Hello,

We're a small workshop that builds test aircraft to order, mostly for university labs. They keep asking us for a small cargo drone with two ducted fans: one that lifts straight up, hovers with an instrument or a sample aboard, and can fly where people stand nearby. Please design one. We expect to build 20 a year, each for a single customer who will want to open it and change things.

It carries 0.25 kg. Without that, but ready to fly, it should weigh no more than 3 kg. Loaded, it must hover for 4 minutes with a fifth of the charge left, and hold its place, nose to the wind, in a 5 m/s breeze. It may measure 750 mm wide, 450 long and 420 high, in flight as on the ground. Taken apart for travel, no piece may be wider than 350 mm.

It flies in dry weather up to 30 °C, flight after flight, from grass and hard floors. If it drops level from 100 mm, loaded, the payload and its housing mustn't touch a hard floor.

The labs have their own 11.1 V, 5 Ah lithium packs (105 × 56 × 35 mm, 430 g, XT90 plug), a 90 × 65 mm computer and a 57 × 45 mm navigation board. All of these must fit inside. The fans may draw 900 W together at 11.1 V. One pull from outside must make the fans and steering dead while the computer keeps running. A motor must be changeable in the field without soldering. Please use ISO metric screws.

Materials and bought parts should stay near €3,000 an aircraft. We can't laminate carbon fibre, and we can't pay for moulds that cost thousands.

Regards

**Design reasoning**

## What the brief comes to

I aim at 2.5 kg empty and 2.75 kg loaded, which is 27 N. At the permitted 3.25 kg it is 32 N. Two fans of 20 N each leave room to climb and steer.

The drop is the hardest load. If the legs give 8 mm, the peak is 2 × 108/8 = 27 g. A duct with its motor and fan, about 0.49 kg, then pulls down with 130 N, over six times its thrust.

## Main choices

| Choice | Taken | Alternative, and why it loses |
|---|---|---|
| Fans | Side by side | Fore and aft: 450 mm less a 160 mm body leaves 145 mm a duct. Hover power goes as 1/diameter, so flight time halves |
| Steering | Each duct tilts alone | Exit vanes, four of 90 × 40 mm: about 0.2 N m of pitch, against 1.1 N m from tilted thrust. One shared tilt shaft gives no yaw |
| Duct | Formed skins on foam | Printed ring: 268 × 268 × 61 mm takes 4.4 litres of powder bed, twice per aircraft |
| Legs | Springy arches | Stiff legs giving 2 mm: about 100 g in the same drop |

## Large ducts beside a narrow tower

The body is 162 mm wide at the floor, where the pack lies across it, and 63 mm at the top. This taper lets the fan axes stand 190 mm from the centre. The lips are 268 mm across, so the width is 648 mm.

The free throat area is about 0.040 m². At 13.5 N a fan needs 13.5^1.5/√(4 × 1.2 × 0.040) = 113 W of ideal power. With 45 % overall efficiency, an assumption, both draw 500 W, or 45 A. Four-fifths of 5 Ah then lasts 5.3 minutes; at 3.25 kg it lasts 4.1.

A 450 W outrunner drives each fan directly. Peak torque is 0.34 N m at 9,500 rpm. At 1,100 rpm/V the motor gives 0.0087 N m/A, so a 40 A limit yields 0.35 N m, with little to spare. The fans turn opposite ways to cancel their torque. Their blades clear the throat by about 1.2 mm.

## Tilting against the breeze

Turning 5 m/s of wind down through both ducts costs 8 N, and body drag about 1.4 N. Holding place takes atan(9.4/27) = 19° of tilt, so I allow 25° each way, with hard stops at 30°. Equal tilt pitches the aircraft, opposite tilt yaws it, and unequal fan speeds roll it.

Wind on the lip takes about 4 N × 45 mm = 0.18 N m, and bringing a duct of some 0.0015 kg m² to 4 rad/s in 0.03 s another 0.2. A standard 1 N m servo with a 16 mm horn and a 24 mm lever gives 0.48 N m rated and 1.45 peak at the duct.

## One tube for both ducts

One cross tube carries both ducts, so their bending balances inside it. Its 10 mm bore also takes the motor leads, which enter through a slot between the clamps. This slotted section is the weakest: in the drop, 130 N × 168 mm × 7.3 mm/552 mm⁴ = 289 MPa. 6061-T6 yields near 276 MPa, so the tube is 7075-T6.

Each duct turns on two 12 × 18 × 4 bearings, 22 mm between centres. Two screws clamp a metal key in the duct's root to the pivot sleeve. Take them out and the duct slides off, parting its motor plug. One plug is upside down, so a duct fits only its own side.

## Frame, heat and wiring

Two 1.5 mm aluminium plates, six bars and glued-in laminate sheets form the frame. Each speed controller lies against its plate, which spreads its heat. A 30 mm fan at the back draws air through gills in the rear corners.

An arming plug in the hatch feeds both fans and both servos. The 5 V supply branches off ahead of it, so the computer stays on. Each motor's three leads run in a sheath through the tube, and a rubber grip makes them twist there and not at their solder. A 13 mm way past the motor seat passes the 5.5 mm bullet connectors, so a motor lifts out complete.

## Pieces, and what each process asks

With 20 a year and no costly moulds, most shapes come from files or simple tools.

| Pieces | Material | Process | What it asks of the shape |
|---|---|---|---|
| Shell, nose, hatch, pods, vanes, levers, plug carriers, spinners, tail cones, struts, tray, lead saddle | PA12 | Powder printing; visible skins painted | Bosses and lead ways built in; play at sliding fits |
| Payload bay, duct skins | ABS | Vacuum forming | Draft; allowance for thinning |
| Duct cores | Rigid foam | Turning | Round section |
| Side plates | 6061-T6 | Laser cutting, anodising | Flat, one outline for both sides |
| Floor, decks, bulkheads | Phenolic laminate | Routing | Relieved corners at tabs |
| Fans | Phenolic laminate | Milling, balancing | Thick roots, as it is softer than carbon |
| Cross tube; sleeves, seats, backplates, collars, spacers | 7075-T6; 6061-T6 | Turning, some milling | Round blanks |
| Tube clamps, root keys | 6061-T6 | Milling | Few set-ups |
| Cross and servo bars | 6061-T6 | Sawing, jig drilling | Stock section |
| Knobs; skid caps | 6061-T6; acetal | Turning | Round |
| Skids | 6061-T4 tube | Bending | Radius of three diameters |
| Lead grips; battery pad | Silicone; foam | Laser cutting | Flat |
| Power board | FR4 | Board making | Heavy copper |

Motors, servos, controllers, bearings, ball links, connectors and the cooling fan are stock items.

## Assembly and service

The frame is wired in the open. Legs, servos, tube and pivots follow, and motor leads are drawn through the tube. The shell then slides on from behind, and the nose and hatch close it. Ducts go on next, then fans and spinners. The pack goes in from below, and four knobs close the bay. The arming plug comes last.

## Check against the brief

- **Payload 0.25 kg:** 40 N against 27 N, or 32 N at the mass limit. Thrust to be tested.
- **Mass 3 kg:** not shown, as 2.5 kg is an aim. Printed skins may bring it nearer 2.7 kg, so add up all the pieces, guards included, and weigh the first one.
- **4 minutes, 5 m/s breeze:** 5.3 minutes and 19° calculated; both to be tested.
- **Size:** met. 648 × 405 × 338 mm, and 372 high at full tilt.
- **Travel width:** met. 293 mm over the motor plugs, 268 for a duct.
- **Drop:** to be tested. I estimate 8 of the 12 mm under the bay, before its floor sags; from 200 mm it can strike. The payload presses on that floor with 0.25 × 27 × 9.81 = 66 N: work out the sag, and stiffen the floor if it takes the 4 mm left. The legs' outer screw holes may see 42 MPa, close to the 45 or so at which PA12 yields, so the struts must be thickened there.
- **30 °C, repeated flights:** controller, motor and pack temperatures to be tested in flights back to back.
- **Grass:** not shown. Grass longer than 12 mm touches the bay, so take-off and landing on it must be tried.
- **Pack and boards:** met. The pack passes a 107 × 60 mm opening, the 65 mm wide computer lies between plates 75 mm apart, and the navigation board lies in the nose.
- **900 W:** missed as specified. The wiring notes limit each controller to 41 A, which lets 910 W through. They must change to 40 A, set with a meter: 2 × 40 × 11.1 = 888 W. A fresh pack at 12.6 V can briefly pass more, up to 1,008 W. The 0.35 N m left barely covers the peak torque before the motor's own losses, so full thrust must be tested at that setting; if it falls short, the blades' pitch or the motor must change.
- **One pull, motor change, ISO screws:** met. The arming plug cuts only fans and servos, the motor's leads unplug in the tail cone, and all threads are ISO M2 to M5.
- **People nearby:** missed. Rings guard the blade tips, but the inlets are open, and the blade resonance named below isn't cured. Inlets and outlets need wire guards too fine for a finger. The blades turn some 9 mm below the lip, so a push mustn't bend the wires into them, and the inlet guard must come off for a motor change. Guards also cost power: at 2.75 kg they may take a third more before the flight falls to 4 minutes, at 3.25 kg under 4 %. Mesh, wire and fixing have to be worked out on a thrust stand, and thrust and flight time must be tested with the guards on. The model below has neither guards nor matched blades, and mustn't be released without them.
- **€3,000:** not costed; materials and bought parts have yet to be priced. Formed duct skins, printed shapes and stock drives serve it, and no piece needs an injection mould.

Weak spots still open:
- The full drop puts 130 × 112/22 = 660 N on a pivot bearing, above the roughly 500 N static rating of so thin a size. Before release it needs bearings of a higher rating, or a wider spacing. Check them after a hard landing.
- A blade resonance at twice the turning speed lies not far above full speed, so each rotor needs a guarded run-up. I accept that on the bench only: before it flies near people, blade stiffness and top speed must be matched so that no resonance lies near hover, full speed or any speed between, which may cost thrust.
- The legs stand in the fans' jets, so measure thrust with them fitted.

design.py (build123d, millimetres) builds the pieces and their assembly, and ends with product, the parts list, where each made piece names the folder of its shop programs. Part 1 of 3:

FILE: design.py
"""Twin tilting ducted-fan research aircraft. The nose points to -y; both ducts tilt about one axis along x."""
import functools
import math

from build123d import *


SIDES = (-1, 1)  # left, right
BASE = (Align.CENTER, Align.CENTER, Align.MIN)
HANG = (Align.CENTER, Align.CENTER, Align.MAX)
M3_CLEAR, M25_CLEAR, M3_INSERT, M2_INSERT = 3.4, 2.9, 4, 3
BOND, PLAY = 0.1, 0.15  # glue line; gap on each side where a sintered piece goes over another
LEAD_IN = 0.3

# Axes
FAN_X, TILT_Z = 190, 276
TILT_RANGE = 25
FAN_ANGLES = {-1: 38, 1: 117}

# Fuselage
SEAM_Z, TOP_Z, CREASE_Z, KEEL_Z = 79, 285.5, 156, 12
SIDE_X, TOP_X, KEEL_X, NOSE_X = 81, 31.5, 66, 46
NOSE_Y, CHEEK_Y, CREASE_Y, TOP_FRONT_Y, TOP_REAR_Y, HAUNCH_Y = -131, -39, -48, -13, 45, 78
KEEL_FRONT_Y, KEEL_REAR_Y = -50, 87
TAIL_X, TAIL_Y = 56, 98
SHELL_WALL, BAY_WALL, BAY_FLOOR, EDGE_R, CHEEK_TIP = 1.6, 1.5, 1.3, 3.5, 4
LAP, LAP_T, LAP_ZS, COVER_GAP = 4, 1.2, ((95, 204), (243, 258)), 0.3
CATCH_W, CATCH_T, CATCH_BARB = 20, 1.6, 0.8
EAR_T, EAR_Y, EAR_R, EAR_BLEND = 2.5, -83, 7, 3
KNOBS = [(s * 75.5, y) for y in (-77, 91) for s in SIDES]
KNOB_D, KNOB_H, KNOB_BORE, KNOB_SEAT, EAR_HOLE = 9.5, 6, 5.6, 3.5, 4
WINDOW, TUBE_HOLE = (56, 21), 14.6  # for a servo, and for the cross tube
HATCH, HATCH_SCREWS, LEDGE = [(49, 17), (30, 152)], [(42.5, 22.5), (25, 146.5)], 2.5  # across, and up the back from the seam
WELL = (58, 34)  # finger room in the hatch
VENT_W, GILL_L, GILL_ZS, GRILLE_PITCH, GRILLE_SLOTS = 3.5, 17, range(105, 155, 7), 5, 5  # air comes in at the rear corners and leaves high in the back
AERIAL_D, AERIAL_FOOT, AERIAL_TIP = 1.2, (42.3, 4.5), (52.3, 111)  # across, and up the nose from the seam
AERIAL_SLOT, AERIAL_EYE, AERIAL_EYE_BACK = (6, 2), (3.4, 1.6, 3), 5.5
LUG_X, LUG, NOSE_LUG = 68, (18, 12, 8), (57, -70)
NOTCH_W, NOTCH_Z = 21.5, 62  # where the struts leave the bay
TRAY, TRAY_DECK, TRAY_LIP, TRAY_STRAP_Y = (60, 60, 4), 2, 3, 11  # the payload's place, under the thrust line

# Landing gear
STRUT_Y, STRUT_W, STRUT_T, STRUT_RAKE = (-30.5, 60.5), 18, 7, 18.5
KNEE_X, KNEE_R, BELLY, BELLY_W = 89, 30, 4, 14
SKID_X, FOOT_D, FOOT_L, FOOT_BOSS, FOOT_BORE, FOOT_BLEND = 126, 14, 31, 10, 10.5, 3
SKID_Z = FOOT_D / 2
SKID_D, SKID_WALL = 10, 1  # stock tube
SKID_REAR_Y, SKID_RUN, SKID_R, SKID_ANGLE, SKID_TIP = 175, 357, 30, 32, 27
CAP_D, CAP_H, CAP_RIM, CAP_PLUG = 10.4, 4, 0.5, 8
CAP_SEAT, CAP_GRIP, CAP_GROOVES, CAP_GROOVE = 8.5, 0.08, (1.5, 4.5), (8, 2)  # three rings press into a reamed seat

# Duct, about its fan axis, with z from the tilt axis
SKIN, EXIT_Z = 1, -16
THROAT_R, THROAT_Z, THROAT_DRAFT = 116.9, 32, 3
BELL_R, BELL_TURN, LIP_R, LIP_TURN = 14, 77, 4.6, 98
COWL_R, COWL_DRAFT, COWL_RUN, FLARE_R, FLARE_TURN, COWL_TOP = 116.7, 3, 8, 75, 22, 40.5
CORE_Z = 13  # foam between the skins
ROOT_HOLE = 24.5

# Pod, pylon and vanes
POD_R, POD_TOP, POD_FOOT, POD_BORE, CUP_D, CUP_BORE, CUP_PLAY = 24.5, 11, -27, 38, 44, 39, 2 * PLAY
PYLON_R, PYLON_TAIL, PYLON_EDGE, PYLON_ROOT = 13.6, -21.5, 4, 120
SCOOP_R, POD_WINDOW_TOP, POD_WINDOWS = 28.5, 6.5, ((15, 60), (105, 40), (215, 40), (285, 60))  # first angle and sweep of each cooling window
TUNNEL_W, TUNNEL_T, TUNNEL_R, KEY_W = 11.6, 4, 22.2, 14.4  # way for the motor leads in the pod's wall, and the key round it
VANE_ANGLES, VANE_TOP, VANE_FOOT, VANE_T, VANE_SEAT = (-90, 0, 90), 3, -14, 5, 23.3
VANE_PAD, VANE_PIN_Y, VANE_PIN_Z, PIN_D, PIN_L = (1.6, 24, 22), 8.5, 1, 2, 4
MOTOR_Z, SEAT_T, SEAT_H, SEAT_NOTCH = -21, 2.5, 13, 16.9
SEAT_VENT, SEAT_VENT_R, SEAT_EYE = 7, 14.5, 8
WAY_ANGLE, WAY_W, WAY_R, WAY_RING, CHUTE_WALL = -45, 13, 15.6, 2, 1.2  # side way for the motor's own leads and their bullets
TAIL_LINE = [(POD_R, POD_FOOT), (20.5, -47), (16, -62), (8.3, -76.5)]
TAIL_SCREW_Z = -30.7
SPINNER_FOOT, SPINNER_SCREW_Z = 13.5, 17.5
SPINNER_LINE = [(POD_R, SPINNER_FOOT), (22, 33), (17, 47.5), (10, 58), (0, 62)]
FAIRING_WALL, SPOT_R, SPOT_D = 1.6, 23.4, 5.4

# Motor, 28 x 20 stator
MOTOR_D, MOTOR_H, MOTOR_BASE, MOTOR_FOOT, STATOR_D, SHAFT_D, STUD_L = 35, 36, 32, 4, 28, 5, 21
MOTOR_HOLES = [*[(k * 19 / 2, 0) for k in SIDES], *[(0, k * 25 / 2) for k in SIDES]]  # standard 19 and 25 cross
MOTOR_GAP_R, MOTOR_GAP_W = 9, 11.4  # its leads leave sideways, between two arms of the base
PROP_Z, PLATE_T, SHAFT_BORE = MOTOR_Z + MOTOR_H, 5, SHAFT_D + 0.02
BELL_VENTS, BELL_VENT_R, AIR_SLOT, AIR_SLOT_L, TRIM_POCKET, TRIM_R = 6, 12, (5, 3), 6, (4, 3), 17.5  # slots and pockets under the backplate

# Fan
BLADES, TIP_R, HUB_R, HUB_H, HUB_WEB, HUB_WELL, DRIVE_R = 3, 115.3, 17, 17, 7, 27, 9.5
HUB_Z = PROP_Z + PLATE_T
# Thick roots and thin tips put the first flap mode midway between two and three times the speed in hover
BLADE_ROWS = [(11, 24, 33, 6.4, 8.1), (26, 27, 30.5, 6, 7.8), (46, 28.5, 26, 4.6, 7),
              (70, 25.5, 21, 3, 6), (94, 20.5, 17.5, 1.8, 5.3), (117, 15, 15.5, 1.3, 5)]  # radius, chord, pitch angle, thickness, height
BLADE_LAND, CAMBER = 0.5, 0.04
AEROFOIL = [(0, 0, 0), (0, 0.45, 0), (0.25, 0.8, 1.6), (0.6, 0.35, 1.5), (1, 0, 0)]  # control points: share of chord, thickness and camber

# Tilt joint, as distances from the centre plane
TUBE_D, TUBE_BORE, STUB_D, NECK_D, JOURNAL_D = 14, 10, 13.5, 13, 12  # the bore passes the motor leads with their bullets
COLLAR_X, COLLAR_L, COLLAR_D, COLLAR_BORE, COLLAR_EDGE = 50, 8, 14.4, NECK_D + 0.05, 0.2
NOSE_START, NOSE_D, FLARE_X, FLANGE_X = 58.5, 15.2, 67.5, 72.3
BEARING_D, BEARING_W, BEARING_X = 18, 4, (76, 98)  # 6701 bearings
SEAT_PLAY = 0.02  # for retaining compound
SLEEVE_X, SLEEVE_END, SLEEVE_D, SLEEVE_BORE, SHOULDER_D = 75, BEARING_X[1] + BEARING_W, 24, 13.4, 16.4
SPIGOT_D, SPIGOT_L, KEYWAY_W, KEYWAY_R = 20, 5, 6, 10.1  # for the lever and the plug carrier
BARB_X, BARB_L, BARB_GROOVE, BARB = 86, 3, 18.8, 0.7  # the carrier's arms snap into this groove
SPACER_D, SPACER_BORE, SPACER_L = 13.6, JOURNAL_D + 0.1, 1
CLIP_X = SLEEVE_END + SPACER_L
CLIP_GROOVE, CLIP_SLOT = 11.5, 1.1  # DIN 471, 12 x 1
ROOT_KEY_X, ROOT_KEY_L, ROOT_KEY_R, ROOT_KEY_PLAY = SLEEVE_X + SPIGOT_L, 30, 11, 0.05  # the duct's key, and the floor of its keyway under the sleeve
ROOT_TONGUE, ROOT_FOOT, ROOT_ENTRY = 2, (9, 1.8), 0.6
DUCT_SCREW_X, DUCT_SCREW_Z = (83, 93), -ROOT_KEY_R - ROOT_TONGUE - ROOT_FOOT[1]
TUBE_END, PRONG_W, PRONG_L, STOP_ANGLE = 112.5, 5, 7, 30  # two prongs on each end of the tube are the tilt stop
WIRE_SLOT = (32, 9.4)  # its edges are brushed round
PHASE_L, PHASE_R, PHASE_GAP, POLE_R, SOLDER_CUP, FAN_OUT = 12, 7.5, 0.5, 4, (4.4, 4), 8  # keyed three-pole motor plug, and the room for its leads
GRIP_X, GRIP_T, GRIP_STEP, GRIP_SQUEEZE = TUBE_END + FAN_OUT, 3, 0.4, 0.3  # rubber grip on the leads, ahead of their solder cups
PHASE_X = GRIP_X + GRIP_T + SOLDER_CUP[1]
CARRIER_WAIST, CARRIER_LAND = 19, 3
SOCKET_X = PHASE_X + PHASE_L + PHASE_GAP
CLAMP_X, CLAMP_T, CLAMP_R, CLAMP_BACK, CLAMP_SLIT, PINCH_DROP, CLAMP_FOOT = 22, 10, 8, 10.2, 3.2, 10.5, 5
LOCATING_HOLE = 3.1  # in the cross tube, for the screw that clocks it in each clamp

# Tilt linkage
SERVO_Y, SERVO_Z, LINK_X, BALL_D, BALL_RISE = 28, 215.5, 59.5, 4.8, 3.9
SERVO_L, SERVO_W, SERVO_UP, SERVO_DOWN, SERVO_AX = 40.4, 20, 10, 26.7, 10.1  # standard servo case
SERVO_EARS, SERVO_EAR_T, SERVO_PITCH, SERVO_HOLE, EYELET_T = 54.5, 2.5, (49.5, 10), 4.4, 1.5
SERVO_COLLAR, SPLINE_D, SPLINE_H, HORN_T = 1.6, 5.9, 3.8, 2.4
SERVO_MID = SERVO_Y + SERVO_AX - SERVO_L / 2
SERVO_ENDS, SERVO_BAR_L = [SERVO_MID + s * SERVO_PITCH[0] / 2 for s in SIDES], 17
SERVO_HOLES = [(y, SERVO_Z + s * SERVO_PITCH[1] / 2) for y in SERVO_ENDS for s in SIDES]
LEVER_R, LEVER_ANGLE, HORN_R, HORN_ANGLE = 24, 5, 16, 12
LEVER_BALL = Vector(0, LEVER_R, 0).rotate(Axis.X, LEVER_ANGLE) + Vector(0, 0, TILT_Z)
HORN_BALL = Vector(0, HORN_R, 0).rotate(Axis.X, HORN_ANGLE) + Vector(0, SERVO_Y, SERVO_Z)
ROD_L, SOCKET_L = 46, 14  # pushrod and its ball links

# Inner frame
SHEET, SIDE_T, FLOOR_T, FRAME_X, BAR, BAR_TAP = 2, 1.5, 3, 37.5, 6, 9
FLOOR_Z, HEAD_Y, HEAD_Z = SEAM_Z - FLOOR_T, 16, 232
PLATE_FACE = FRAME_X + SIDE_T
OUTPUT_X = PLATE_FACE + SERVO_UP + SERVO_COLLAR
CLAMP_BASE = HEAD_Z + BAR / 2 - TILT_Z
HORN_TOP = LINK_X - BALL_RISE - OUTPUT_X
TAB, SLOT_W, RELIEF_R = 12, 2.3, 1.6
PACK, PACK_Y, PACK_Z = (105, 56, 35), 8, 74
PAD, PAD_SQUEEZE, PAD_HOLE, ARCH_ROOM, WING_SEAT = (100, 56, 7), 2, 7, 4, 4
BATTERY_DECK_Z = PACK_Z + PACK[2] + PAD[2] - PAD_SQUEEZE
PACK_FRONT, PACK_REAR = PACK_Y - PACK[1] / 2, PACK_Y + PACK[1] / 2
WING_W = PACK[1] + 2 * (ARCH_ROOM + WING_SEAT)
RADIO_TABS, RADIO_DECK_L, RADIO_DECK_Z = (-13, 13), 48, 168
UPPER_FOOT, UPPER_LEAN, UPPER_H, UPPER_TABS, BRACE_W = (-42, 132), 14, 96, (18, 78), 7  # the two bulkheads
LOWER_FOOT = (STRUT_Y[0] - BAR / 2, SEAM_Z + 1)
LOWER_H = BATTERY_DECK_Z - LOWER_FOOT[1]
GROMMET_HOLE, GROMMET_BORE, GROMMET_D, GROMMET_LIP, GROMMETS = 20, 15, 25, 2, ((0, 187.5), (54.5, 143))
STRAP_X, STRAP_W, STRAP_T = 13, 16, 1.2

# Electrics
PCB = 1.6
POWER_W, POWER_H, POWER_Y, POWER_Z, POWER_ROWS = 72, 104, 39.5, 92, (32, 68)
INLET_V, INLET_HOLE, ARMING_V, FEED_U, FEED_V, SOCKET_V = 22, 3.75, 50, 26, (46, 56), 99
SERVO_SOCKET_U, ESC_SOCKET_U, SWITCH_U, SWITCH_V = 29, 17.5, -28, 20
XT90, XT90_PITCH, XT90_HOLE, XT90_PLUG, PULL_RING = (21, 10.5, 21), 10.9, 5.6, 17, (28, 20, 5)
INLET_Y, INLET_FLANGE, INLET_PITCH, MAIN_LEAD_D = 81, (40, 12, 4), 31, 5.2  # the battery's socket in the floor; 10 AWG
SWITCH_RIM, SWITCH_CUT, SWITCH_DEPTH, SWITCH_TABS, SWITCH_TAB_L, SWITCH_UP = (15, 10.5, 1.5), (13.5, 8.5), 10.5, (0, 5), 6, 33
ESC, ESC_Y, ESC_Z, ESC_TIE_Y, HEAT_PAD = (11, 50, 26), -3, 139, 14, (0.5, 46, 22)
COOLER, COOLER_T, COOLER_PITCH, COOLER_BORE, COOLER_HUB, COOLER_ARM, COOLER_BLADES = 30, 10, 24, 27.6, 16, 1.8, 7  # standard 30 fan
COOLER_UP, COOLER_U, COOLER_V = 176, 28, 22  # its place up the back, and its socket on the power board
LEAD_D, LEAD_PITCH, LEAD_Z, LEAD_TIE_Y = 3.4, 3.5, 160.5, -20  # 14 AWG
LEAD_OVER_Z, LEAD_OVER_STEP = 187, 2.6  # where the leads turn in through their grommet
BULLET_D, BULLET_L, BULLET_Z, TAIL_BULLET = 5.5, 16, 198.5, 15
TAIL_LOOP = [(MOTOR_GAP_R, LEAD_PITCH, -18.7), (22, 4.1, -21.5), (8.7, 9.5, -57.5)]  # radius, spread and height of the motor's leads in the tail cone
TREFOIL_R, BUNDLE_R = 2.65, 2.05  # spread of the three leads at their bullets, and in their sheath
SHEATH_D, SHEATH_BORE, SHEATH_X, SHEATH_Z, SHEATH_R, SHEATH_END = 9, 8, 5.3, 256, 12.7, TUBE_END + 1
SADDLE_W, SADDLE_T, SADDLE_H, SADDLE_WALL, SADDLE_Z = 2 * SHEATH_X + SHEATH_D, 3, 8, 1.6, SHEATH_Z + 3.5
TIE_W, TIE_T, TIE_MOUNT, TIE_BRIDGE = 3.6, 1.2, (12.5, 12.5, 0.8), (8, 3.2)
NAV, NAV_Y, NAV_PITCH, DAMPER_H = (57, 45), -83, (49, 37), 12
SERIAL_WIRES = ("red", "black", "green", "white")  # 5 V, ground, transmit and receive, between the computer and the navigation board
NAV_Z, NAV_SOCKETS, NAV_SOCKET_Y = SEAM_Z + DAMPER_H, ((-11.5, 7), (5.5, len(SERIAL_WIRES)), (17, 3)), 13
COMPUTER, COMPUTER_Y, COMPUTER_PITCH, SPACER_H, COMPUTER_SOCKET = (65, 90), -15, (57, 82), 8, (5.5, -20)
COMPUTER_Z = BATTERY_DECK_Z + SHEET + SPACER_H
RECEIVER, ANTENNA, ANTENNA_Y = (28, 44, 14), (25, 25, 6), 27
XH, PH = (2.5, 2.4, 5.75, 7), (2, 1.9, 4.5, 6)  # JST sockets: pitch, length beyond the poles, depth, height
PLUG_PROUD = 3
PLUG_GRIP = 0.03

BARS = ([(y, SEAM_Z + BAR / 2, 0) for y in STRUT_Y] + [(s * HEAD_Y, HEAD_Z, 0) for s in SIDES]
        + [(POWER_Y - BAR / 2, POWER_Z + v, 90) for v in POWER_ROWS])  # y, z, turn
NAV_HOLES = [(a * NAV_PITCH[0] / 2, NAV_Y + b * NAV_PITCH[1] / 2) for a in SIDES for b in SIDES]
COMPUTER_HOLES = [(a * COMPUTER_PITCH[0] / 2, COMPUTER_Y + b * COMPUTER_PITCH[1] / 2) for a in SIDES for b in SIDES]
POWER_HOLES = [(s * CLAMP_X, v) for v in POWER_ROWS for s in SIDES]
STRUT_HOLES = [(s * CLAMP_X, y) for y in STRUT_Y for s in SIDES]
LUG_HOLES = [(s * LUG_X, y) for y in STRUT_Y for s in SIDES]
NOSE_HOLES = [(s * NOSE_LUG[0], NOSE_LUG[1]) for s in SIDES]
ESC_TIES = [ESC_Y + s * ESC_TIE_Y for s in SIDES]
COOLER_HOLES = [(a * COOLER_PITCH / 2, b * COOLER_PITCH / 2) for a in SIDES for b in SIDES]
INLET_HOLES = [(s * INLET_PITCH / 2, INLET_Y) for s in SIDES]


def facing(origin, way):
    """A place whose z points that way."""
    return Location(Plane(origin, z_dir=way))


def radial(radius, z, angle):
    return Rot(0, 0, angle) * Pos(radius, 0, z) * Rot(0, 90, 0)


def heading(angle):
    """The direction in a section through an axis that leans outward by angle."""
    return math.sin(math.radians(angle)), math.cos(math.radians(angle))


def turned(*points):
    """A solid of revolution about z through points (radius, z)."""
    with BuildPart() as solid:
        with BuildSketch(Plane.XZ):
            Polygon(*points, align=None)
        revolve(axis=Axis.Z)
    return solid.part


def both_sides(half):
    return [*map(tuple, half), *[(-x, y) for x, y, *_ in reversed(half)]]


# Fuselage

def hull(profile, flanks, inset):
    """A side profile, cut on both sides by flat flanks of three corners each."""
    with BuildPart() as body:
        with BuildSketch(Plane.YZ):
            Polygon(*profile, align=None)
            if inset:
                offset(amount=-inset, kind=Kind.INTERSECTION)
        extrude(amount=2 * SIDE_X, both=True)
        for corners in flanks:
            for s in SIDES:
                a, b, c = (Vector(s * x, y, z) for x, y, z in corners)
                normal = (b - a).cross(c - a)
                split(bisect_by=Plane(a, z_dir=normal if normal.X * s > 0 else -normal).offset(-inset), keep=Keep.BOTTOM)
    return body.part


def past_seam(start, y):
    """Where the line from start through y at the seam is, 8 beyond the seam."""
    more = 8 / abs(SEAM_Z - start[1])
    return y + (y - start[0]) * more, SEAM_Z + (SEAM_Z - start[1]) * more


def flanks(x, front, rear, z):
    return [((SIDE_X, CHEEK_Y, SEAM_Z), (SIDE_X, HAUNCH_Y, SEAM_Z), (x, front, z)),
            ((SIDE_X, CHEEK_Y, SEAM_Z), (NOSE_X, NOSE_Y, SEAM_Z), (x, front + CHEEK_TIP, z)),
            ((SIDE_X, HAUNCH_Y, SEAM_Z), (TAIL_X, TAIL_Y, SEAM_Z), (x, rear - 5, z))]


@functools.cache
def tower(inset):
    crease, rear = (CREASE_Y, CREASE_Z), (TOP_REAR_Y, TOP_Z)
    profile = [past_seam(crease, NOSE_Y), past_seam(rear, TAIL_Y), rear, (TOP_FRONT_Y, TOP_Z), crease]

    def in_crease(edge):
        return abs(edge.center().X) < 1 and abs(edge.center().Z - CREASE_Z) < 5

    with BuildPart() as body:
        add(hull(profile, flanks(TOP_X, TOP_FRONT_Y, TOP_REAR_Y, TOP_Z), inset))
        fillet(body.edges().filter_by(in_crease), EDGE_R + inset)
        fillet([e for e in body.edges() if e.center().Z > SEAM_Z and not in_crease(e)], EDGE_R - inset)
        split(bisect_by=Plane.XY.offset(SEAM_Z), keep=Keep.TOP)
    return body.part


@functools.cache
def tub(inset):
    front, rear = (KEEL_FRONT_Y, KEEL_Z), (KEEL_REAR_Y, KEEL_Z)
    with BuildPart() as body:
        add(hull([front, rear, past_seam(rear, TAIL_Y), past_seam(front, NOSE_Y)], flanks(KEEL_X, KEEL_FRONT_Y, KEEL_REAR_Y, KEEL_Z), inset))
        fillet([e for e in body.edges() if e.center().Z < SEAM_Z], EDGE_R - inset)
        split(bisect_by=Plane.XY.offset(SEAM_Z), keep=Keep.BOTTOM)
    return body.part


def rim():
    """The outline of the seam, with an ear at each corner."""
    with BuildSketch() as outline:
        Polygon(*both_sides([(NOSE_X + 1, NOSE_Y - 0.2), (SIDE_X + 0.2, EAR_Y), (SIDE_X + 0.2, TAIL_Y + 0.2)]), align=None)
        fillet(outline.vertices(), EAR_R)
    return outline.sketch


@functools.cache
def upper_fuselage():
    with BuildPart() as shell:
        add(tower(0))
        with Locations((0, 0, SEAM_Z)):
            Box(4 * SIDE_X, -4 * NOSE_Y, EAR_T, align=BASE)
        fillet(shell.faces().filter_by(Plane.XY).group_by(Axis.Z)[1][0].inner_wires()[0].edges(), EAR_BLEND)
        extrude(Pos(0, 0, SEAM_Z) * rim(), TOP_Z, mode=Mode.INTERSECT)
        with Locations(*[facing((s * (TOP_X + 0.7), 0, TILT_Z), (s, 0, 0)) for s in SIDES]):
            Cone(9.4, 8.2, 4.6, align=BASE)  # blend round the cross tube
        add(tower(SHELL_WALL), mode=Mode.SUBTRACT)
        with BuildPart():  # lugs for the screws from the floor
            with Locations(*[(x + math.copysign(4, x), y, SEAM_Z) for x, y in LUG_HOLES + NOSE_HOLES]):
                Box(*LUG, align=BASE)
            add(tower(SHELL_WALL / 2), mode=Mode.INTERSECT)
        with Locations(*[(x, y, SEAM_Z) for x, y in LUG_HOLES + NOSE_HOLES]):
            Cylinder(M3_INSERT / 2, LUG[2], align=BASE, mode=Mode.SUBTRACT)
        with Locations(*[(x, y, SEAM_Z) for x, y in KNOBS]):
            Cylinder(EAR_HOLE / 2, EAR_T + 1, align=BASE, mode=Mode.SUBTRACT)
        with Locations(*[(x, y, SEAM_Z + EAR_T) for x, y in KNOBS]):
            Cylinder(KNOB_D / 2 + COVER_GAP, KNOB_H, align=BASE, mode=Mode.SUBTRACT)
        with BuildSketch(Plane.YZ):
            with Locations((0, TILT_Z)):
                Circle(TUBE_HOLE / 2)
            with Locations((SERVO_MID, SERVO_Z)):
                RectangleRounded(*WINDOW, 0.8)
        extrude(amount=SIDE_X, both=True, mode=Mode.SUBTRACT)
        with Locations(*[(s * CLAMP_X, 0, TILT_Z) for s in SIDES]):  # room over the tube clamps
            Box(CLAMP_T + 2, 2 * CLAMP_BACK + 1, CLAMP_R + 0.5, align=BASE, mode=Mode.SUBTRACT)
    return shell.part


def back_plane():
    """The flat back of the tower; it faces aft, and its y runs up the slope from the seam."""
    return Plane((0, TAIL_Y, SEAM_Z), x_dir=(-1, 0, 0), z_dir=(0, TOP_Z - SEAM_Z, TAIL_Y - TOP_REAR_Y))


def hatch_outline(grow=0):
    with BuildSketch() as outline:
        Polygon(*both_sides(HATCH), align=None)
        fillet(outline.vertices(), 5)
        if grow:
            offset(amount=grow)
    return outline.sketch


def hatch_screws(depth=0):
    return [Location(back_plane()) * Pos(u, v, -depth) for u, v in both_sides(HATCH_SCREWS)]


def cooler_place():
    """On the inside of the back; z points in, against the air."""
    return Location(back_plane()) * Pos(0, COOLER_UP, -SHELL_WALL) * Rot(0, 180, 0)


def gills():
    """The planes of the air inlets, up each rear corner of the tower."""
    planes = []
    for s in SIDES:
        foot, corner, top = (Vector(s * x, y, z) for x, y, z in flanks(TOP_X, TOP_FRONT_Y, TOP_REAR_Y, TOP_Z)[-1])
        along, rise = (corner - foot).normalized(), (top - foot) / (TOP_Z - SEAM_Z)
        planes += [Plane(foot + rise * (z - SEAM_Z) + along * (EDGE_R + GILL_L / 2), x_dir=along, z_dir=along.cross(rise)) for z in GILL_ZS]
    return planes


def aerial_plane(s):
    """On the nose's slope: its x runs up the aerial of that side from its foot, and its z stands off the nose."""
    slope = Plane((0, NOSE_Y, SEAM_Z), x_dir=(1, 0, 0), z_dir=(0, SEAM_Z - CREASE_Z, CREASE_Y - NOSE_Y))
    foot, tip = (slope.from_local_coords((s * u, v)) for u, v in (AERIAL_FOOT, AERIAL_TIP))
    return Plane(foot, x_dir=tip - foot, z_dir=slope.z_dir)


def joint_plane():
    """The plane through the two edges where the cheeks meet the sides; it faces aft."""
    return Plane((0, CHEEK_Y, SEAM_Z), x_dir=(1, 0, 0), z_dir=(0, TOP_Z - SEAM_Z, CHEEK_Y - TOP_FRONT_Y - CHEEK_TIP))


def shell_slots(gap=0, short=0):
    """From the tube's holes and the servos' windows to the nose, whose tongues fill them."""
    with BuildSketch(Plane.YZ) as slots:
        for y, z, high in ((-short, TILT_Z, TUBE_HOLE - 0.2), (SERVO_MID, SERVO_Z, WINDOW[1])):
            with Locations((y, z)):
                Rectangle(SIDE_X, high - 2 * gap, align=(Align.MAX, Align.CENTER))
    return slots.sketch


def make_shell():
    with BuildPart() as shell:
        add(upper_fuselage())
        split(bisect_by=joint_plane(), keep=Keep.TOP)
        extrude(shell_slots(), SIDE_X, both=True, mode=Mode.SUBTRACT)
        for low, high in LAP_ZS:  # laps that guide the nose
            for inset, reach in ((SHELL_WALL - BOND, 0), (SHELL_WALL + COVER_GAP, LAP)):
                with BuildPart():
                    add(tower(inset))
                    split(bisect_by=joint_plane().offset(-reach), keep=Keep.TOP)
                    split(bisect_by=joint_plane().offset(LAP), keep=Keep.BOTTOM)
                    split(bisect_by=Plane.XY.offset(low), keep=Keep.TOP)
                    split(bisect_by=Plane.XY.offset(high), keep=Keep.BOTTOM)
                    add(tower(SHELL_WALL + COVER_GAP + LAP_T), mode=Mode.SUBTRACT)
        extrude(back_plane().offset(-1) * hatch_outline(1.5), -SHELL_WALL - 0.5)  # ledge and bosses for the hatch
        extrude(back_plane() * hatch_outline(COVER_GAP), -SHELL_WALL, mode=Mode.SUBTRACT)
        extrude(back_plane() * hatch_outline(-LEDGE), -3 * SHELL_WALL, mode=Mode.SUBTRACT)
        with Locations(*hatch_screws(SHELL_WALL)):
            Cylinder(M3_INSERT, 5, align=HANG)
            Cylinder(M3_INSERT / 2, 5, align=HANG, mode=Mode.SUBTRACT)
        with BuildSketch(*gills()):
            SlotOverall(GILL_L, VENT_W)
        with BuildSketch(Plane(cooler_place())):  # the cooler's grille and screw holes
            for row in GridLocations(0, GRILLE_PITCH, 1, GRILLE_SLOTS).local_locations:
                with Locations(row):
                    SlotOverall(2 * math.sqrt(((COOLER_BORE - VENT_W) / 2) ** 2 - row.position.Y ** 2) + VENT_W, VENT_W)
            with Locations(*COOLER_HOLES):
                Circle(M3_CLEAR / 2)
        extrude(amount=2 * SHELL_WALL, both=True, mode=Mode.SUBTRACT)
    return shell.part


def make_nose_shell():  # comes off as a cover: its forked catch snaps over the front head bar and pulls off again, and two screws hold it down
    behind, top = BAR / 2 - HEAD_Y, HEAD_Z + BAR / 2
    with BuildPart() as nose:
        add(upper_fuselage())
        with BuildPart(mode=Mode.SUBTRACT):
            with Locations(Location(joint_plane())):
                Box(4 * SIDE_X, 2 * TOP_Z, 2 * TAIL_Y, align=BASE)
            extrude(shell_slots(COVER_GAP, LAP), SIDE_X, both=True, mode=Mode.SUBTRACT)
        with BuildPart():
            with BuildSketch(Plane.YZ):
                Polygon((CREASE_Y, top + BOND), (behind, top + BOND), (behind + CATCH_BARB, top - CATCH_BARB), (behind + 1.4, top - CATCH_BARB), (behind + 4, top + 1),
                        (behind + 4, top + CATCH_T), (CREASE_Y, top + CATCH_T), align=None)
                mirror(about=Plane.XZ.offset(-HEAD_Z))
            extrude(amount=CATCH_W / 2, both=True)
            add(tower(SHELL_WALL / 2), mode=Mode.INTERSECT)
        outside, bore, length = AERIAL_EYE
        with Locations(*map(aerial_plane, SIDES)):  # each aerial comes out at the foot of the slope, and is held in an eye under the crease
            with Locations(radial(math.dist(AERIAL_FOOT, AERIAL_TIP) - AERIAL_EYE_BACK, bore / 2 + BOND, 0)):
                Cylinder(outside / 2, length)
                Cylinder(bore / 2, length, mode=Mode.SUBTRACT)
        with BuildSketch(*map(aerial_plane, SIDES)):
            with Locations((AERIAL_SLOT[0] / 2 - AERIAL_D, 0)):
                SlotOverall(*AERIAL_SLOT)
        extrude(amount=2 * SHELL_WALL, both=True, mode=Mode.SUBTRACT)
    return nose.part


def switch_place():
    return Location(back_plane()) * Pos(SWITCH_U, SWITCH_UP)


def make_hatch():  # opens the way to the power board and its plugs; the arming plug stands in its well
    floor = Plane((0, POWER_Y + PCB + XT90[2] + 0.5, POWER_Z + ARMING_V), x_dir=(-1, 0, 0), z_dir=(0, 1, 0))
    with BuildPart() as hatch:
        with BuildSketch(floor):
            RectangleRounded(WELL[0] + 2 * LAP_T, WELL[1] + 2 * LAP_T, 4 + LAP_T)
        extrude(amount=TAIL_Y)
        split(bisect_by=back_plane(), keep=Keep.BOTTOM)
        extrude(back_plane() * hatch_outline(), -SHELL_WALL)
        with BuildSketch(floor.offset(LAP_T)):
            RectangleRounded(*WELL, 4)
        extrude(amount=TAIL_Y, mode=Mode.SUBTRACT)
        with BuildSketch(floor):
            RectangleRounded(XT90[1] + 2, XT90[0] + 2, 1.5)
        extrude(amount=LAP_T, mode=Mode.SUBTRACT)
        with Locations(*hatch_screws()):
            Hole(M3_CLEAR / 2, 2 * SHELL_WALL)
        with Locations(switch_place()):
            Box(SWITCH_CUT[0] + 0.2, SWITCH_CUT[1], 4 * SHELL_WALL, mode=Mode.SUBTRACT)
    return hatch.part


def make_bay():
    with BuildPart() as bay:
        add(tub(0))
        extrude(Pos(0, 0, SEAM_Z) * rim(), -BAY_WALL)
        add(tub(BAY_WALL), mode=Mode.SUBTRACT)
        extrude(tub(BAY_WALL).faces().sort_by(Axis.Z)[0], BAY_WALL - BAY_FLOOR, mode=Mode.SUBTRACT)  # the sheet thins most at the floor
        fillet(bay.faces().sort_by(Axis.Z)[-1].inner_wires()[0].edges(), 0.8)
        with Locations(*[(0, y, NOTCH_Z) for y in notch_places()]):
            Box(4 * SIDE_X, NOTCH_W, SEAM_Z, align=BASE, mode=Mode.SUBTRACT)
        with Locations(*[(x, y, SEAM_Z) for x, y in KNOBS]):
            Cylinder(M3_CLEAR / 2, BAY_WALL, align=HANG, mode=Mode.SUBTRACT)
    return bay.part


def notch_places():
    return [y + s for y, s in zip(STRUT_Y, SIDES)]  # the struts lean apart


def make_payload_tray():  # bonded to the bay's floor; two straps run under its deck and round the payload
    with BuildPart() as tray:
        with BuildSketch():
            RectangleRounded(*TRAY[:2], 4)
        extrude(amount=TRAY[2] + TRAY_LIP)
        with Locations((0, 0, TRAY[2])):
            Box(TRAY[0], TRAY[1] - 2 * TRAY_DECK, TRAY_LIP, align=BASE, mode=Mode.SUBTRACT)
        with GridLocations(0, 2 * TRAY_STRAP_Y, 1, 2):
            Box(TRAY[0], STRAP_W + 1, TRAY[2] - TRAY_DECK, align=BASE, mode=Mode.SUBTRACT)
    return tray.part


def make_knob():
    with BuildPart() as knob:
        Cylinder(KNOB_D / 2, KNOB_H, align=BASE)
        chamfer(knob.edges().filter_by(GeomType.CIRCLE), 0.5)
        with Locations((0, 0, KNOB_H)):
            CounterBoreHole(3.2 / 2, KNOB_BORE / 2, KNOB_SEAT)  # the head of an M3 cap screw is bonded in
    return knob.part


# Landing gear

def strut_arch(width, over, under, under_foot):
    """A raked arch about the strut's middle line: its back lies over that line, and its underside comes nearer toward the feet."""
    rake = STRUT_RAKE / (FLOOR_Z - SKID_Z)
    foot, knee = Vector(SKID_X - 1, SKID_Z + 1), Vector(KNEE_X, FLOOR_Z - STRUT_T / 2)
    across = (knee - foot).normalized().rotate(Axis.Z, -90)
    mitre = Vector((1 - across.Y) / across.X, 1)
    with BuildPart() as arch:
        with BuildSketch(Plane.XZ):
            with BuildLine():
                back, belly = (FilletPolyline(*both_sides([foot + across * end, knee + mitre * k]), radius=KNEE_R + k) for k, end in ((over, over), (-under, -under_foot)))
                Line(back @ 0, belly @ 0)
                Line(back @ 1, belly @ 1)
            make_face()
        extrude(amount=2 * STRUT_W, both=True)
        with BuildSketch(Plane.YZ):
            Polygon(*[(s * width / 2 + (z - FLOOR_Z) * rake, z) for s, z in ((-1, 0), (1, 0), (1, SEAM_Z), (-1, SEAM_Z))], align=None)
        extrude(amount=2 * SKID_X, both=True, mode=Mode.INTERSECT)
        fillet([e for f in arch.faces() if abs(f.normal_at().Y) > 0.9 for e in f.edges()], 1.8)
    return arch.part


def make_strut():
    half, under = STRUT_T / 2, FLOOR_Z - STRUT_T - BELLY - 1
    feet = [(s * SKID_X, -STRUT_RAKE, SKID_Z) for s in SIDES]
    with BuildPart() as strut:
        add(strut_arch(STRUT_W, half, half, half))
        add(strut_arch(BELLY_W, half - 1, half + BELLY, half - 1.5))
        with Locations(*[(s * (SIDE_X + 3), -STRUT_RAKE * (FLOOR_Z - under) / (FLOOR_Z - SKID_Z), under) for s in SIDES]):
            Cylinder(2.8, 10)  # bosses under the knees
        fillet(strut.edges(Select.NEW), 2.3)
        with Locations(*feet):
            Cylinder(FOOT_D / 2, FOOT_L, rotation=(90, 0, 0))
        fillet(strut.edges(Select.NEW), FOOT_BLEND)
        for s, foot in zip(SIDES, feet):
            with Locations(foot):
                with Locations(Rot(0, -90 * s, 0)):
                    Cylinder(M3_INSERT, FOOT_BOSS, align=BASE)
                    Cylinder(M3_INSERT / 2, FOOT_BOSS, align=BASE, mode=Mode.SUBTRACT)
                Cylinder(FOOT_BORE / 2, FOOT_L, rotation=(90, 0, 0), mode=Mode.SUBTRACT)
        mouths = strut.edges().filter_by(GeomType.CIRCLE).filter_by(lambda e: abs(abs(e.arc_center.Y + STRUT_RAKE) - FOOT_L / 2) < 0.01)
        chamfer(mouths, 0.4)
        with Locations(*[(s * x, 0, FLOOR_Z) for x in (CLAMP_X, LUG_X) for s in SIDES]):
            Hole(M3_CLEAR / 2, STRUT_T + BELLY + 1)
    return strut.part


def skid_line():
    with BuildLine(Plane.YZ) as line:
        run = Line((0, 0), (-SKID_RUN, 0))
        bend = JernArc(run @ 1, run % 1, SKID_R, -SKID_ANGLE)
        Line(bend @ 1, bend @ 1 + (bend % 1) * SKID_TIP)
    return line.wire()


def skid_ends():
    return [facing((0, 0, 0), (0, 1, 0)), facing(skid_line() @ 1, skid_line() % 1)]


def make_skid():
    with BuildPart() as skid:
        with BuildSketch(Plane.XZ):
            Circle(SKID_D / 2)
            Circle(SKID_D / 2 - SKID_WALL, mode=Mode.SUBTRACT)
        sweep(path=skid_line())
        with Locations(*skid_ends()):
            Hole(CAP_SEAT / 2, CAP_PLUG + 1)
    return skid.part


def make_skid_cap():
    with BuildPart() as cap:
        Cylinder(CAP_D / 2, CAP_H + CAP_RIM, align=BASE)
        fillet(cap.edges().sort_by(Axis.Z)[-1], CAP_H)
        Cylinder((CAP_SEAT + CAP_GRIP) / 2, CAP_PLUG, align=HANG)
        chamfer(cap.edges().sort_by(Axis.Z)[0], 0.5)
        with Locations(*[(0, 0, z - CAP_PLUG) for z in CAP_GROOVES]):
            add(bush(CAP_D, *CAP_GROOVE), mode=Mode.SUBTRACT)
    return cap.part


# Duct

def liner_line(inset=0, foot=EXIT_Z):
    """The throat, bell mouth and rolled lip as (radius, z); inset goes into the wall."""
    way = Vector(heading(THROAT_DRAFT))
    throat = Vector(THROAT_R, THROAT_Z) + Vector(way.Y, -way.X) * inset
    with BuildLine() as line:
        Line(throat + way * ((foot - throat.Y) / way.Y), throat)
        bell = JernArc(throat, way, BELL_R - inset, -BELL_TURN)
        JernArc(bell @ 1, bell % 1, LIP_R - inset, -LIP_TURN)
    return line.wire()


def cowl_line(inset=0, foot=EXIT_Z, top=COWL_TOP):
    """The flared outside as (radius, z); inset goes into the wall."""
    way = Vector(heading(COWL_DRAFT))
    waist = Vector(COWL_R, EXIT_Z) + way * COWL_RUN - Vector(way.Y, -way.X) * inset
    with BuildLine() as line:
        Line(waist + way * ((foot - waist.Y) / way.Y), waist)
        flare = JernArc(waist, way, FLARE_R + inset, -FLARE_TURN)
        Line(flare @ 1, flare @ 1 + (flare % 1) * ((top - (flare @ 1).Y) / (flare % 1).Y))
    return line.wire()


def ring_between(one, other):
    """The solid of revolution between two lines."""
    with BuildPart() as ring:
        with BuildSketch(Plane.XZ):
            with BuildLine():
                add([*one.edges(), *other.edges()])
                Line(one @ 0, other @ 0)
                Line(one @ 1, other @ 1)
            make_face()
        revolve(axis=Axis.Z)
    return ring.part


def throat_r(z):
    return THROAT_R + (z - THROAT_Z) * math.tan(math.radians(THROAT_DRAFT))


def throat_room(inset=BOND):
    """The room inside the throat, less a glue line."""
    return turned((0, EXIT_Z - 0.2), *[(throat_r(z) - inset, z) for z in (EXIT_Z - 0.2, THROAT_Z)], (0, THROAT_Z))


def vane_pin(angle):
    """The inner end of a vane's dowel; z points out through pad and liner."""
    return Rot(0, 0, angle) * radial(throat_r(VANE_PIN_Z) + SKIN + 0.5 - PIN_L, VANE_PIN_Z, math.degrees(VANE_PIN_Y / THROAT_R))


def duct_skin(line):
    with BuildPart() as skin:
        add(ring_between(line(), line(SKIN)), rotation=(0, 0, 90))
        Cylinder(ROOT_HOLE / 2, FAN_X, rotation=(0, -90, 0), align=BASE, mode=Mode.SUBTRACT)
    return skin.part


def make_duct_liner():
    with BuildPart() as liner:
        add(duct_skin(liner_line))
        with Locations(*[vane_pin(a) for a in VANE_ANGLES]):
            Cylinder((PIN_D + BOND) / 2, 2 * PIN_L, align=BASE, mode=Mode.SUBTRACT)
    return liner.part


def make_duct_cowl():
    return duct_skin(cowl_line)


def make_duct_core():  # rigid polyurethane foam
    with BuildPart() as core:
        add(ring_between(liner_line(SKIN, CORE_Z), cowl_line(SKIN)))
        split(bisect_by=Plane.XY.offset(CORE_Z), keep=Keep.TOP)
    return core.part


def teardrop(radius, top, foot, edge):
    """A strut's section: round on top, tapering down to a thin edge."""
    with BuildSketch() as section:
        centre, reach = top - radius, top - radius - foot
        lean = math.asin(radius / math.hypot(reach, edge / 2)) - math.atan2(edge / 2, reach)
        x, y = radius * math.cos(lean), centre - radius * math.sin(lean)
        with BuildLine():
            ThreePointArc((x, y), (0, top), (-x, y))
            Polyline((-x, y), (-edge / 2, foot), (edge / 2, foot), (x, y))
        make_face()
    return section.sketch


def phase_section(play=0):
    """The three-cornered outline that keys the motor plug."""
    with BuildSketch() as section:
        RegularPolygon(PHASE_R + 3 + 2 * play, 3)
        fillet(section.vertices(), 3 + play)
    return section.sketch


def along_pylon(x):
    """The plane across the pylon at that distance from the centre plane, with its own x up."""
    return Plane((x - FAN_X, 0, 0), x_dir=(0, 0, 1), z_dir=(1, 0, 0))


def side_way(grow=0):
    """The plan of the way that the motor's leads take past its seat: round toward the axis, and open outward."""
    with BuildSketch() as way:
        with Locations(Rot(0, 0, WAY_ANGLE)):
            SlotCenterPoint((2 * WAY_R, 0), (WAY_R, 0), WAY_W + 2 * grow)
    return way.sketch


def root_key_section(play=0):
    """A tongue on a wider foot, with its x up from the tilt axis."""
    with BuildSketch() as section:
        with Locations((DUCT_SCREW_Z - play, 0)):
            Rectangle(ROOT_FOOT[1] + 2 * play, ROOT_FOOT[0] + 2 * play, align=(Align.MIN, Align.CENTER))
            Rectangle(ROOT_FOOT[1] + ROOT_TONGUE + 2 * play, KEYWAY_W - ROOT_KEY_PLAY + 2 * play, align=(Align.MIN, Align.CENTER))
    return section.sketch

def make_pod():  # motor pod with the thick inboard stator
    seat, bore, sill = (CUP_D + CUP_PLAY) / 2, POD_BORE / 2, MOTOR_Z + 1.5
    back, room, near, far = SOCKET_X + PHASE_L - FAN_X, POLE_R + SOLDER_CUP[0] / 2 + 0.1, TUNNEL_T / 2 - TUNNEL_R, -TUNNEL_T / 2 - TUNNEL_R
    with BuildPart() as pod:
        extrude(Plane.YZ * teardrop(PYLON_R, PYLON_R, PYLON_TAIL, PYLON_EDGE), PYLON_ROOT, dir=(-1, 0, 0))
        with BuildPart(mode=Mode.SUBTRACT):  # the tail runs on under the duct's edge as a ledge
            with Locations((0, 0, EXIT_Z - 0.2)):
                Cylinder(FAN_X, 2 * PYLON_R - EXIT_Z, align=BASE)
            add(throat_room(), mode=Mode.SUBTRACT)
        add(turned((0, POD_FOOT), (POD_R, POD_FOOT), (SCOOP_R, VANE_FOOT), (POD_R, VANE_FOOT), (POD_R, POD_TOP), (0, POD_TOP)), rotation=(0, 0, 45))
        add(turned((0, POD_FOOT), (seat + 0.5, POD_FOOT), (seat, POD_FOOT + 0.5), (seat, MOTOR_Z), (bore, MOTOR_Z), (bore, POD_TOP), (POD_R + 0.5, POD_TOP), (POD_R + 3.5, POD_TOP + 3), (0, POD_TOP + 3)),
            rotation=(0, 0, 45), mode=Mode.SUBTRACT)
        for first, arc in POD_WINDOWS:  # the bell turns in the slipstream, and each sill scoops air in under it
            with BuildSketch(Plane.XZ.rotated((0, 0, first))):
                Polygon((bore - 1, sill - 0.6), (SCOOP_R - 1.2, VANE_FOOT), (SCOOP_R - 1.2, POD_WINDOW_TOP), (bore - 1, POD_WINDOW_TOP), align=None)
            revolve(axis=Axis.Z, revolution_arc=arc, mode=Mode.SUBTRACT)
        with Locations((-seat - 0.5, 0, MOTOR_Z)):  # key that takes the motor's torque from the seat
            Box(seat - bore, KEY_W, MOTOR_Z - POD_FOOT - 0.5, align=(Align.MIN, Align.CENTER, Align.MAX))
        with BuildPart():  # a chute lines the seat's notch, and keeps the leads off its metal
            extrude(Plane.XY.offset(POD_FOOT) * side_way(CHUTE_WALL), MOTOR_Z - POD_FOOT - 2 * PLAY)
            Cylinder(seat + 1, -2 * POD_FOOT, mode=Mode.INTERSECT)
        with BuildPart(mode=Mode.SUBTRACT):  # the motor goes in and out from above, with its leads and bullets hanging in this way
            extrude(side_way(), -POD_FOOT, both=True)
            add(turned((0, POD_FOOT), (POD_R - WAY_RING, POD_FOOT), (POD_R, MOTOR_Z), (POD_R, VANE_FOOT), (POD_R - WAY_RING, VANE_FOOT), (POD_R - WAY_RING, POD_TOP), (0, POD_TOP)), mode=Mode.INTERSECT)
        with BuildSketch(along_pylon(SOCKET_X)):
            Circle(SLEEVE_D / 2 + PLAY)
        extrude(amount=-PHASE_X, mode=Mode.SUBTRACT)
        extrude(along_pylon(ROOT_KEY_X + ROOT_KEY_L) * root_key_section(BOND), -ROOT_KEY_L - 2 * SPIGOT_L, mode=Mode.SUBTRACT)
        for turn in (0, 180):  # the left duct's socket is bonded in upside down, so that each duct fits its own side only
            extrude(along_pylon(SOCKET_X) * Rot(0, 0, turn) * phase_section(PLAY), PHASE_L, mode=Mode.SUBTRACT)
        with BuildSketch(Plane.XZ):  # the leads go down inside the wall, shut off from the bell
            Polygon((back, room), (near - 7, room), (near, room - 7), (near, sill + 1), (1 - bore, sill + 1), (1 - bore, POD_FOOT), (-seat, POD_FOOT), (far, sill), (far, -2 * room), (far - room, -room), (back, -room), align=None)
        extrude(amount=TUNNEL_W / 2, both=True, mode=Mode.SUBTRACT)
        with Locations(*[facing((x - FAN_X, 0, PYLON_TAIL), (0, 0, -1)) for x in DUCT_SCREW_X]):
            Hole(3, DUCT_SCREW_Z - PYLON_TAIL)  # the screws' heads pass, and seat on the key
        with Locations(*[Rot(0, 0, a) * Pos(VANE_SEAT - BOND + 1.5, 0, VANE_FOOT) for a in VANE_ANGLES]):
            Box(3, VANE_T + 2 * PLAY, POD_TOP - VANE_FOOT, align=BASE, mode=Mode.SUBTRACT)
    return pod.part


def make_vane():  # its tongue and the dowel through its pad centre and square the pod; epoxy fills the gap between the skins behind the pad
    blade = teardrop(VANE_T / 2, VANE_TOP, VANE_FOOT, 1.2)
    with BuildPart() as vane:
        with BuildSketch(Plane.YZ.offset(THROAT_R)):
            with Locations((0, EXIT_Z)):
                RectangleRounded(*VANE_PAD[1:], 3, align=(Align.CENTER, Align.MIN))
        extrude(amount=-VANE_T - VANE_PAD[0])
        add(throat_room(VANE_PAD[0]), rotation=(0, 0, 90), mode=Mode.SUBTRACT)
        extrude(Plane.YZ.offset(POD_R + 1) * blade, THROAT_R - POD_R - 9, dir=(1, 0, 0))
        loft([Plane.YZ.offset(THROAT_R - 8) * blade, Plane.YZ.offset(THROAT_R) * teardrop(VANE_T, VANE_TOP + 2.5, EXIT_Z + 0.5, 5)])  # blend into the pad
        add(throat_room(), rotation=(0, 0, 90), mode=Mode.INTERSECT)
        with Locations(vane_pin(0)):
            Cylinder((PIN_D + BOND) / 2, 2 * PIN_L, mode=Mode.SUBTRACT)
        with BuildSketch(Plane.XZ):  # tongue in the pod's groove
            Polygon((VANE_SEAT, VANE_FOOT), (POD_R + 2, VANE_FOOT), (POD_R + 2, VANE_TOP), (POD_R, POD_TOP), (VANE_SEAT, POD_TOP), align=None)
        extrude(amount=VANE_T / 2, both=True)
    return vane.part


def puck(top, height):
    """The turned outside of the motor seat or the backplate."""
    r, foot = CUP_D / 2, top - height
    return turned((0, top), (r - LEAD_IN, top), (r, top - LEAD_IN), (r, foot + LEAD_IN), (r - LEAD_IN, foot), (0, foot))


def tail_screws():
    return [radial(SPOT_R, TAIL_SCREW_Z, a) for a in (0, 120, 240)]


def spinner_screws():
    return [radial(SPOT_R, SPINNER_SCREW_Z, (k + 0.5) * 360 / BLADES) for k in range(BLADES)]


def drive_screws():
    return [(p.position.X, p.position.Y) for p in PolarLocations(DRIVE_R, BLADES).local_locations]


def seat_holes():
    """Diameter and places: for the motor's screws, and for air."""
    return (M3_CLEAR, MOTOR_HOLES), (SEAT_VENT, [(p.position.X, p.position.Y) for p in PolarLocations(SEAT_VENT_R, 2, WAY_ANGLE + 90).local_locations])


def bell_vents():
    return PolarLocations(BELL_VENT_R, BELL_VENTS, 180 / BELL_VENTS)


def trim_pockets():
    return [(p.position.X, p.position.Y) for p in PolarLocations(TRIM_R, BLADES).local_locations]


def make_motor_seat():
    with BuildPart() as seat:
        add(puck(MOTOR_Z, SEAT_H))
        with Locations((0, 0, MOTOR_Z - SEAT_T)):
            Cylinder(CUP_BORE / 2, SEAT_H, align=HANG, mode=Mode.SUBTRACT)
        with BuildSketch():
            Circle(SEAT_EYE / 2)
            for d, places in seat_holes():
                with Locations(*places):
                    Circle(d / 2)
        extrude(amount=MOTOR_Z - SEAT_T, mode=Mode.SUBTRACT)
        with BuildSketch():  # one notch for the pod's key and the leads from the pylon, and one for the chute and the motor's own leads
            with Locations((-SEAT_NOTCH, 0)):
                RectangleRounded(POD_R, KEY_W + 2 * PLAY, 2.5, align=(Align.MAX, Align.CENTER))
            add(side_way(CHUTE_WALL + PLAY))
        extrude(amount=MOTOR_Z - SEAT_H, mode=Mode.SUBTRACT)
        with Locations(*tail_screws()):
            Hole(2.5 / 2, 5)
    return seat.part


def make_backplate():
    with BuildPart() as plate:
        add(puck(HUB_Z, PLATE_T))
        with Locations((0, 0, HUB_Z)):
            Hole(SHAFT_BORE / 2)
            with Locations(*drive_screws()):
                Hole(M3_CLEAR / 2)
        with BuildSketch(Plane.XY.offset(PROP_Z)):  # a slot over each of the bell's holes flings the air out, and so draws it through the windings
            with bell_vents():
                SlotCenterPoint((AIR_SLOT_L / 2, 0), (0, 0), AIR_SLOT[0])
        extrude(amount=AIR_SLOT[1], mode=Mode.SUBTRACT)
        with Locations(*[(x, y, PROP_Z) for x, y in trim_pockets()]):  # these take weighted epoxy when the rotor is balanced
            Cylinder(TRIM_POCKET[0] / 2, TRIM_POCKET[1], align=BASE, mode=Mode.SUBTRACT)
        with Locations(*spinner_screws()):
            Hole(2.5 / 2, 6)
    return plate.part


def make_tail_cone():
    seat_end, bore = MOTOR_Z - SEAT_H - 0.5, (CUP_D + CUP_PLAY) / 2
    inside = [(bore, seat_end), *[(r - FAIRING_WALL - 0.2, z) for r, z in TAIL_LINE[1:]]]
    with BuildPart() as cone:
        with BuildSketch(Plane.XZ):
            with BuildLine():
                Spline(*TAIL_LINE, tangents=(heading(182), heading(218)))
                Spline(*inside)
                Polyline(TAIL_LINE[0], (bore + 0.4, POD_FOOT), (bore, POD_FOOT - 0.4), inside[0])
                Line(TAIL_LINE[-1], inside[-1])  # the open tip lets the cooling air out
            make_face()
        revolve(axis=Axis.Z)
        with Locations(*tail_screws()):
            Cylinder(M25_CLEAR / 2, 6, mode=Mode.SUBTRACT)
            Cylinder(SPOT_D / 2, 3, align=BASE, mode=Mode.SUBTRACT)
    return cone.part


def blade_curves(radius, chord, pitch, thickness, height):
    """Control points (y, z) of a blade section's back and face, from its round nose; the fan turns anticlockwise seen from above."""
    run, rise = (chord * f(math.radians(pitch)) for f in (math.cos, math.sin))
    return [[(run * (0.5 - along), height + rise * (0.5 - along) + (arch * CAMBER * chord + s * (swell * (thickness - BLADE_LAND / 3) + along * BLADE_LAND / 2)) * chord / run)
             for along, swell, arch in AEROFOIL] for s in (1, -1)]


def fan(hand):
    with BuildPart() as rotor:
        Cylinder(HUB_R, HUB_H, rotation=(0, 0, 180), align=BASE)
        with PolarLocations(0, BLADES):
            add(fan_blade(hand))
        with Locations((0, 0, HUB_H)):
            CounterBoreHole(SHAFT_BORE / 2, HUB_WELL / 2, HUB_H - HUB_WEB)
            with Locations(*drive_screws()):
                Hole(M3_CLEAR / 2)
    return rotor.part


def fan_blade(hand):
    with BuildPart() as blade:
        for row in BLADE_ROWS:
            back, face = ([(hand * y, z) for y, z in curve] for curve in blade_curves(*row))
            with BuildSketch(Plane.YZ.offset(row[0])):
                with BuildLine():
                    Bezier(*back)
                    Line(back[-1], face[-1])
                    Bezier(*face[::-1])
                make_face()
        loft()
        Cylinder(TIP_R, 4 * HUB_H, rotation=(0, 0, 180), mode=Mode.INTERSECT)
    return blade.part


def make_left_fan():
    return fan(1)


def make_right_fan():
    return fan(-1)


def spinner(hand):  # its screws draw the three petals of its skirt onto the backplate's rim, which centres it
    bore = (CUP_D + BOND) / 2
    inside = [(bore - 0.8, HUB_Z), *[(r - FAIRING_WALL, z - 0.3) for r, z in SPINNER_LINE[1:-1]], (0, SPINNER_LINE[-1][1] - FAIRING_WALL)]
    back = [(hand * y * 1.05, HUB_Z + z + 1.1) for y, z in blade_curves(*BLADE_ROWS[1])[0]]
    with BuildPart() as cone:
        with BuildSketch(Plane.XZ):
            with BuildLine():
                Spline(*SPINNER_LINE, tangents=(heading(-1), heading(-90)))
                Spline(*inside, tangents=(heading(0), heading(-90)))
                Polyline(SPINNER_LINE[0], (bore + 0.4, SPINNER_FOOT), (bore, SPINNER_FOOT + 0.4), (bore, HUB_Z), inside[0])
                Line(SPINNER_LINE[-1], inside[-1])
            make_face()
        revolve(axis=Axis.Z)
        for k in range(BLADES):  # slots for the blades
            with BuildSketch(Plane.YZ.rotated((0, 0, k * 360 / BLADES))):
                with BuildLine():
                    Bezier(*back)
                    Polyline(back[0], (back[0][0], 0), (back[-1][0], 0), back[-1])
                make_face()
            extrude(amount=2 * POD_R, dir=Vector(1, 0, 0).rotate(Axis.Z, k * 360 / BLADES), mode=Mode.SUBTRACT)
        with Locations(*spinner_screws()):  # each head's recess runs out at the foot
            Cylinder(M25_CLEAR / 2, 6, mode=Mode.SUBTRACT)
            Cylinder(SPOT_D / 2, 3, align=BASE, mode=Mode.SUBTRACT)
            Box(SPOT_D, SPOT_D, 3, align=(Align.MIN, Align.CENTER, Align.MIN), mode=Mode.SUBTRACT)
    return cone.part


def make_left_spinner():
    return spinner(1)


def make_right_spinner():
    return spinner(-1)


# Tilt joint: these pieces lie along z, which is the distance from the centre plane, and their x points up

def tube_half():
    """The outside of the cross tube from its end inward."""
    journal, neck, stub, groove, land = JOURNAL_D / 2, NECK_D / 2, STUB_D / 2, CLIP_GROOVE / 2, CLAMP_X - CLAMP_T / 2
    return [(journal - LEAD_IN, TUBE_END), (journal, TUBE_END - LEAD_IN), (journal, CLIP_X + CLIP_SLOT), (groove, CLIP_X + CLIP_SLOT), (groove, CLIP_X), (journal, CLIP_X),
            (journal, BEARING_X[0]), (neck, BEARING_X[0]), (neck, COLLAR_X), (stub, COLLAR_X), (stub, land), (TUBE_D / 2, land)]


def make_cross_tube():
    with BuildPart() as tube:
        add(turned((TUBE_BORE / 2, TUBE_END), *tube_half(), *[(r, -z) for r, z in reversed(tube_half())], (TUBE_BORE / 2, -TUBE_END)))
        with BuildSketch(Plane.YZ):  # the motor leads come in from below
            SlotOverall(*WIRE_SLOT, rotation=90)
        extrude(amount=-TUBE_D, mode=Mode.SUBTRACT)
        with Locations(*[(0, k * (PRONG_W + TUBE_D) / 2, s * TUBE_END) for s in SIDES for k in SIDES]):
            Box(TUBE_D, TUBE_D, 2 * PRONG_L, mode=Mode.SUBTRACT)
        with Locations(*[radial(0, s * CLAMP_X, -90) for s in SIDES]):
            Cylinder(LOCATING_HOLE / 2, TUBE_D, align=BASE, mode=Mode.SUBTRACT)
    return tube.part


def bush(outside, bore, length):
    with BuildPart() as ring:
        Cylinder(outside / 2, length, align=BASE)
        Hole(bore / 2)
    return ring.part


def make_collar():
    with BuildPart() as collar:
        add(bush(COLLAR_D, COLLAR_BORE, COLLAR_L))
        chamfer(collar.edges().filter_by(GeomType.CIRCLE).sort_by(SortBy.RADIUS)[-2:], COLLAR_EDGE)
    return collar.part


def make_bearing_spacer():  # keeps the circlip off the outer ring; lapped to set the end play
    return bush(SPACER_D, SPACER_BORE, SPACER_L)


def sleeve_outside():
    r, spigot = SLEEVE_D / 2, SPIGOT_D / 2
    return [(spigot - LEAD_IN, SLEEVE_END), (spigot, SLEEVE_END - LEAD_IN), (spigot, SLEEVE_END - SPIGOT_L), (r, SLEEVE_END - SPIGOT_L),
            (r, SLEEVE_X + SPIGOT_L), (spigot, SLEEVE_X + SPIGOT_L), (spigot, SLEEVE_X + LEAD_IN), (spigot - LEAD_IN, SLEEVE_X)]


def bearing_seat(mouth, shoulder):
    """From an end of the sleeve inward; the shoulder touches only the outer ring."""
    seat, way = (BEARING_D + SEAT_PLAY) / 2, math.copysign(1, shoulder - mouth)
    return [(seat + LEAD_IN, mouth), (seat, mouth + way * LEAD_IN), (seat, shoulder), (SHOULDER_D / 2, shoulder), (SHOULDER_D / 2, shoulder + way / 2), (SLEEVE_BORE / 2, shoulder + way / 2)]


def sleeve_inside():
    return [*bearing_seat(SLEEVE_END, BEARING_X[1]), *reversed(bearing_seat(SLEEVE_X, BEARING_X[0] + BEARING_W))]


def make_pivot_sleeve():
    with BuildPart() as sleeve:
        add(turned(*sleeve_outside(), *reversed(sleeve_inside())))
        with Locations((0, 0, BARB_X)):
            add(bush(SLEEVE_D + 1, BARB_GROOVE, BARB_L), mode=Mode.SUBTRACT)
        with Locations(*[(0, s * (KEYWAY_R + KEYWAY_W / 2), SLEEVE_X) for s in SIDES]):
            Box(KEYWAY_W, KEYWAY_W, SLEEVE_END - SLEEVE_X, align=BASE, mode=Mode.SUBTRACT)
        with Locations((-ROOT_KEY_R - KEYWAY_W / 2, 0, SLEEVE_X)):  # for the duct's key
            Box(KEYWAY_W, KEYWAY_W, SLEEVE_END - SLEEVE_X, align=BASE, mode=Mode.SUBTRACT)
        with Locations(*[radial(0, x, 180) for x in DUCT_SCREW_X]):
            Cylinder(3 / 2, SLEEVE_D, align=BASE, mode=Mode.SUBTRACT)
    return sleeve.part


def make_root_key():  # bonded in the pylon; it clocks the duct on the sleeve and stops at the lever's hub, and the screws clamp metal only
    with BuildPart() as key:
        extrude(Plane.XY.offset(ROOT_KEY_X) * root_key_section(), ROOT_KEY_L)
        chamfer(key.faces().sort_by(Axis.Z)[0].edges().filter_by(Axis.X), ROOT_ENTRY)
        chamfer(key.faces().sort_by(Axis.Z)[0].edges().sort_by(Axis.X)[-1], LEAD_IN)
        with Locations(*[radial(0, x, 180) for x in DUCT_SCREW_X]):
            Cylinder(M3_CLEAR / 2, SLEEVE_D, align=BASE, mode=Mode.SUBTRACT)
    return key.part
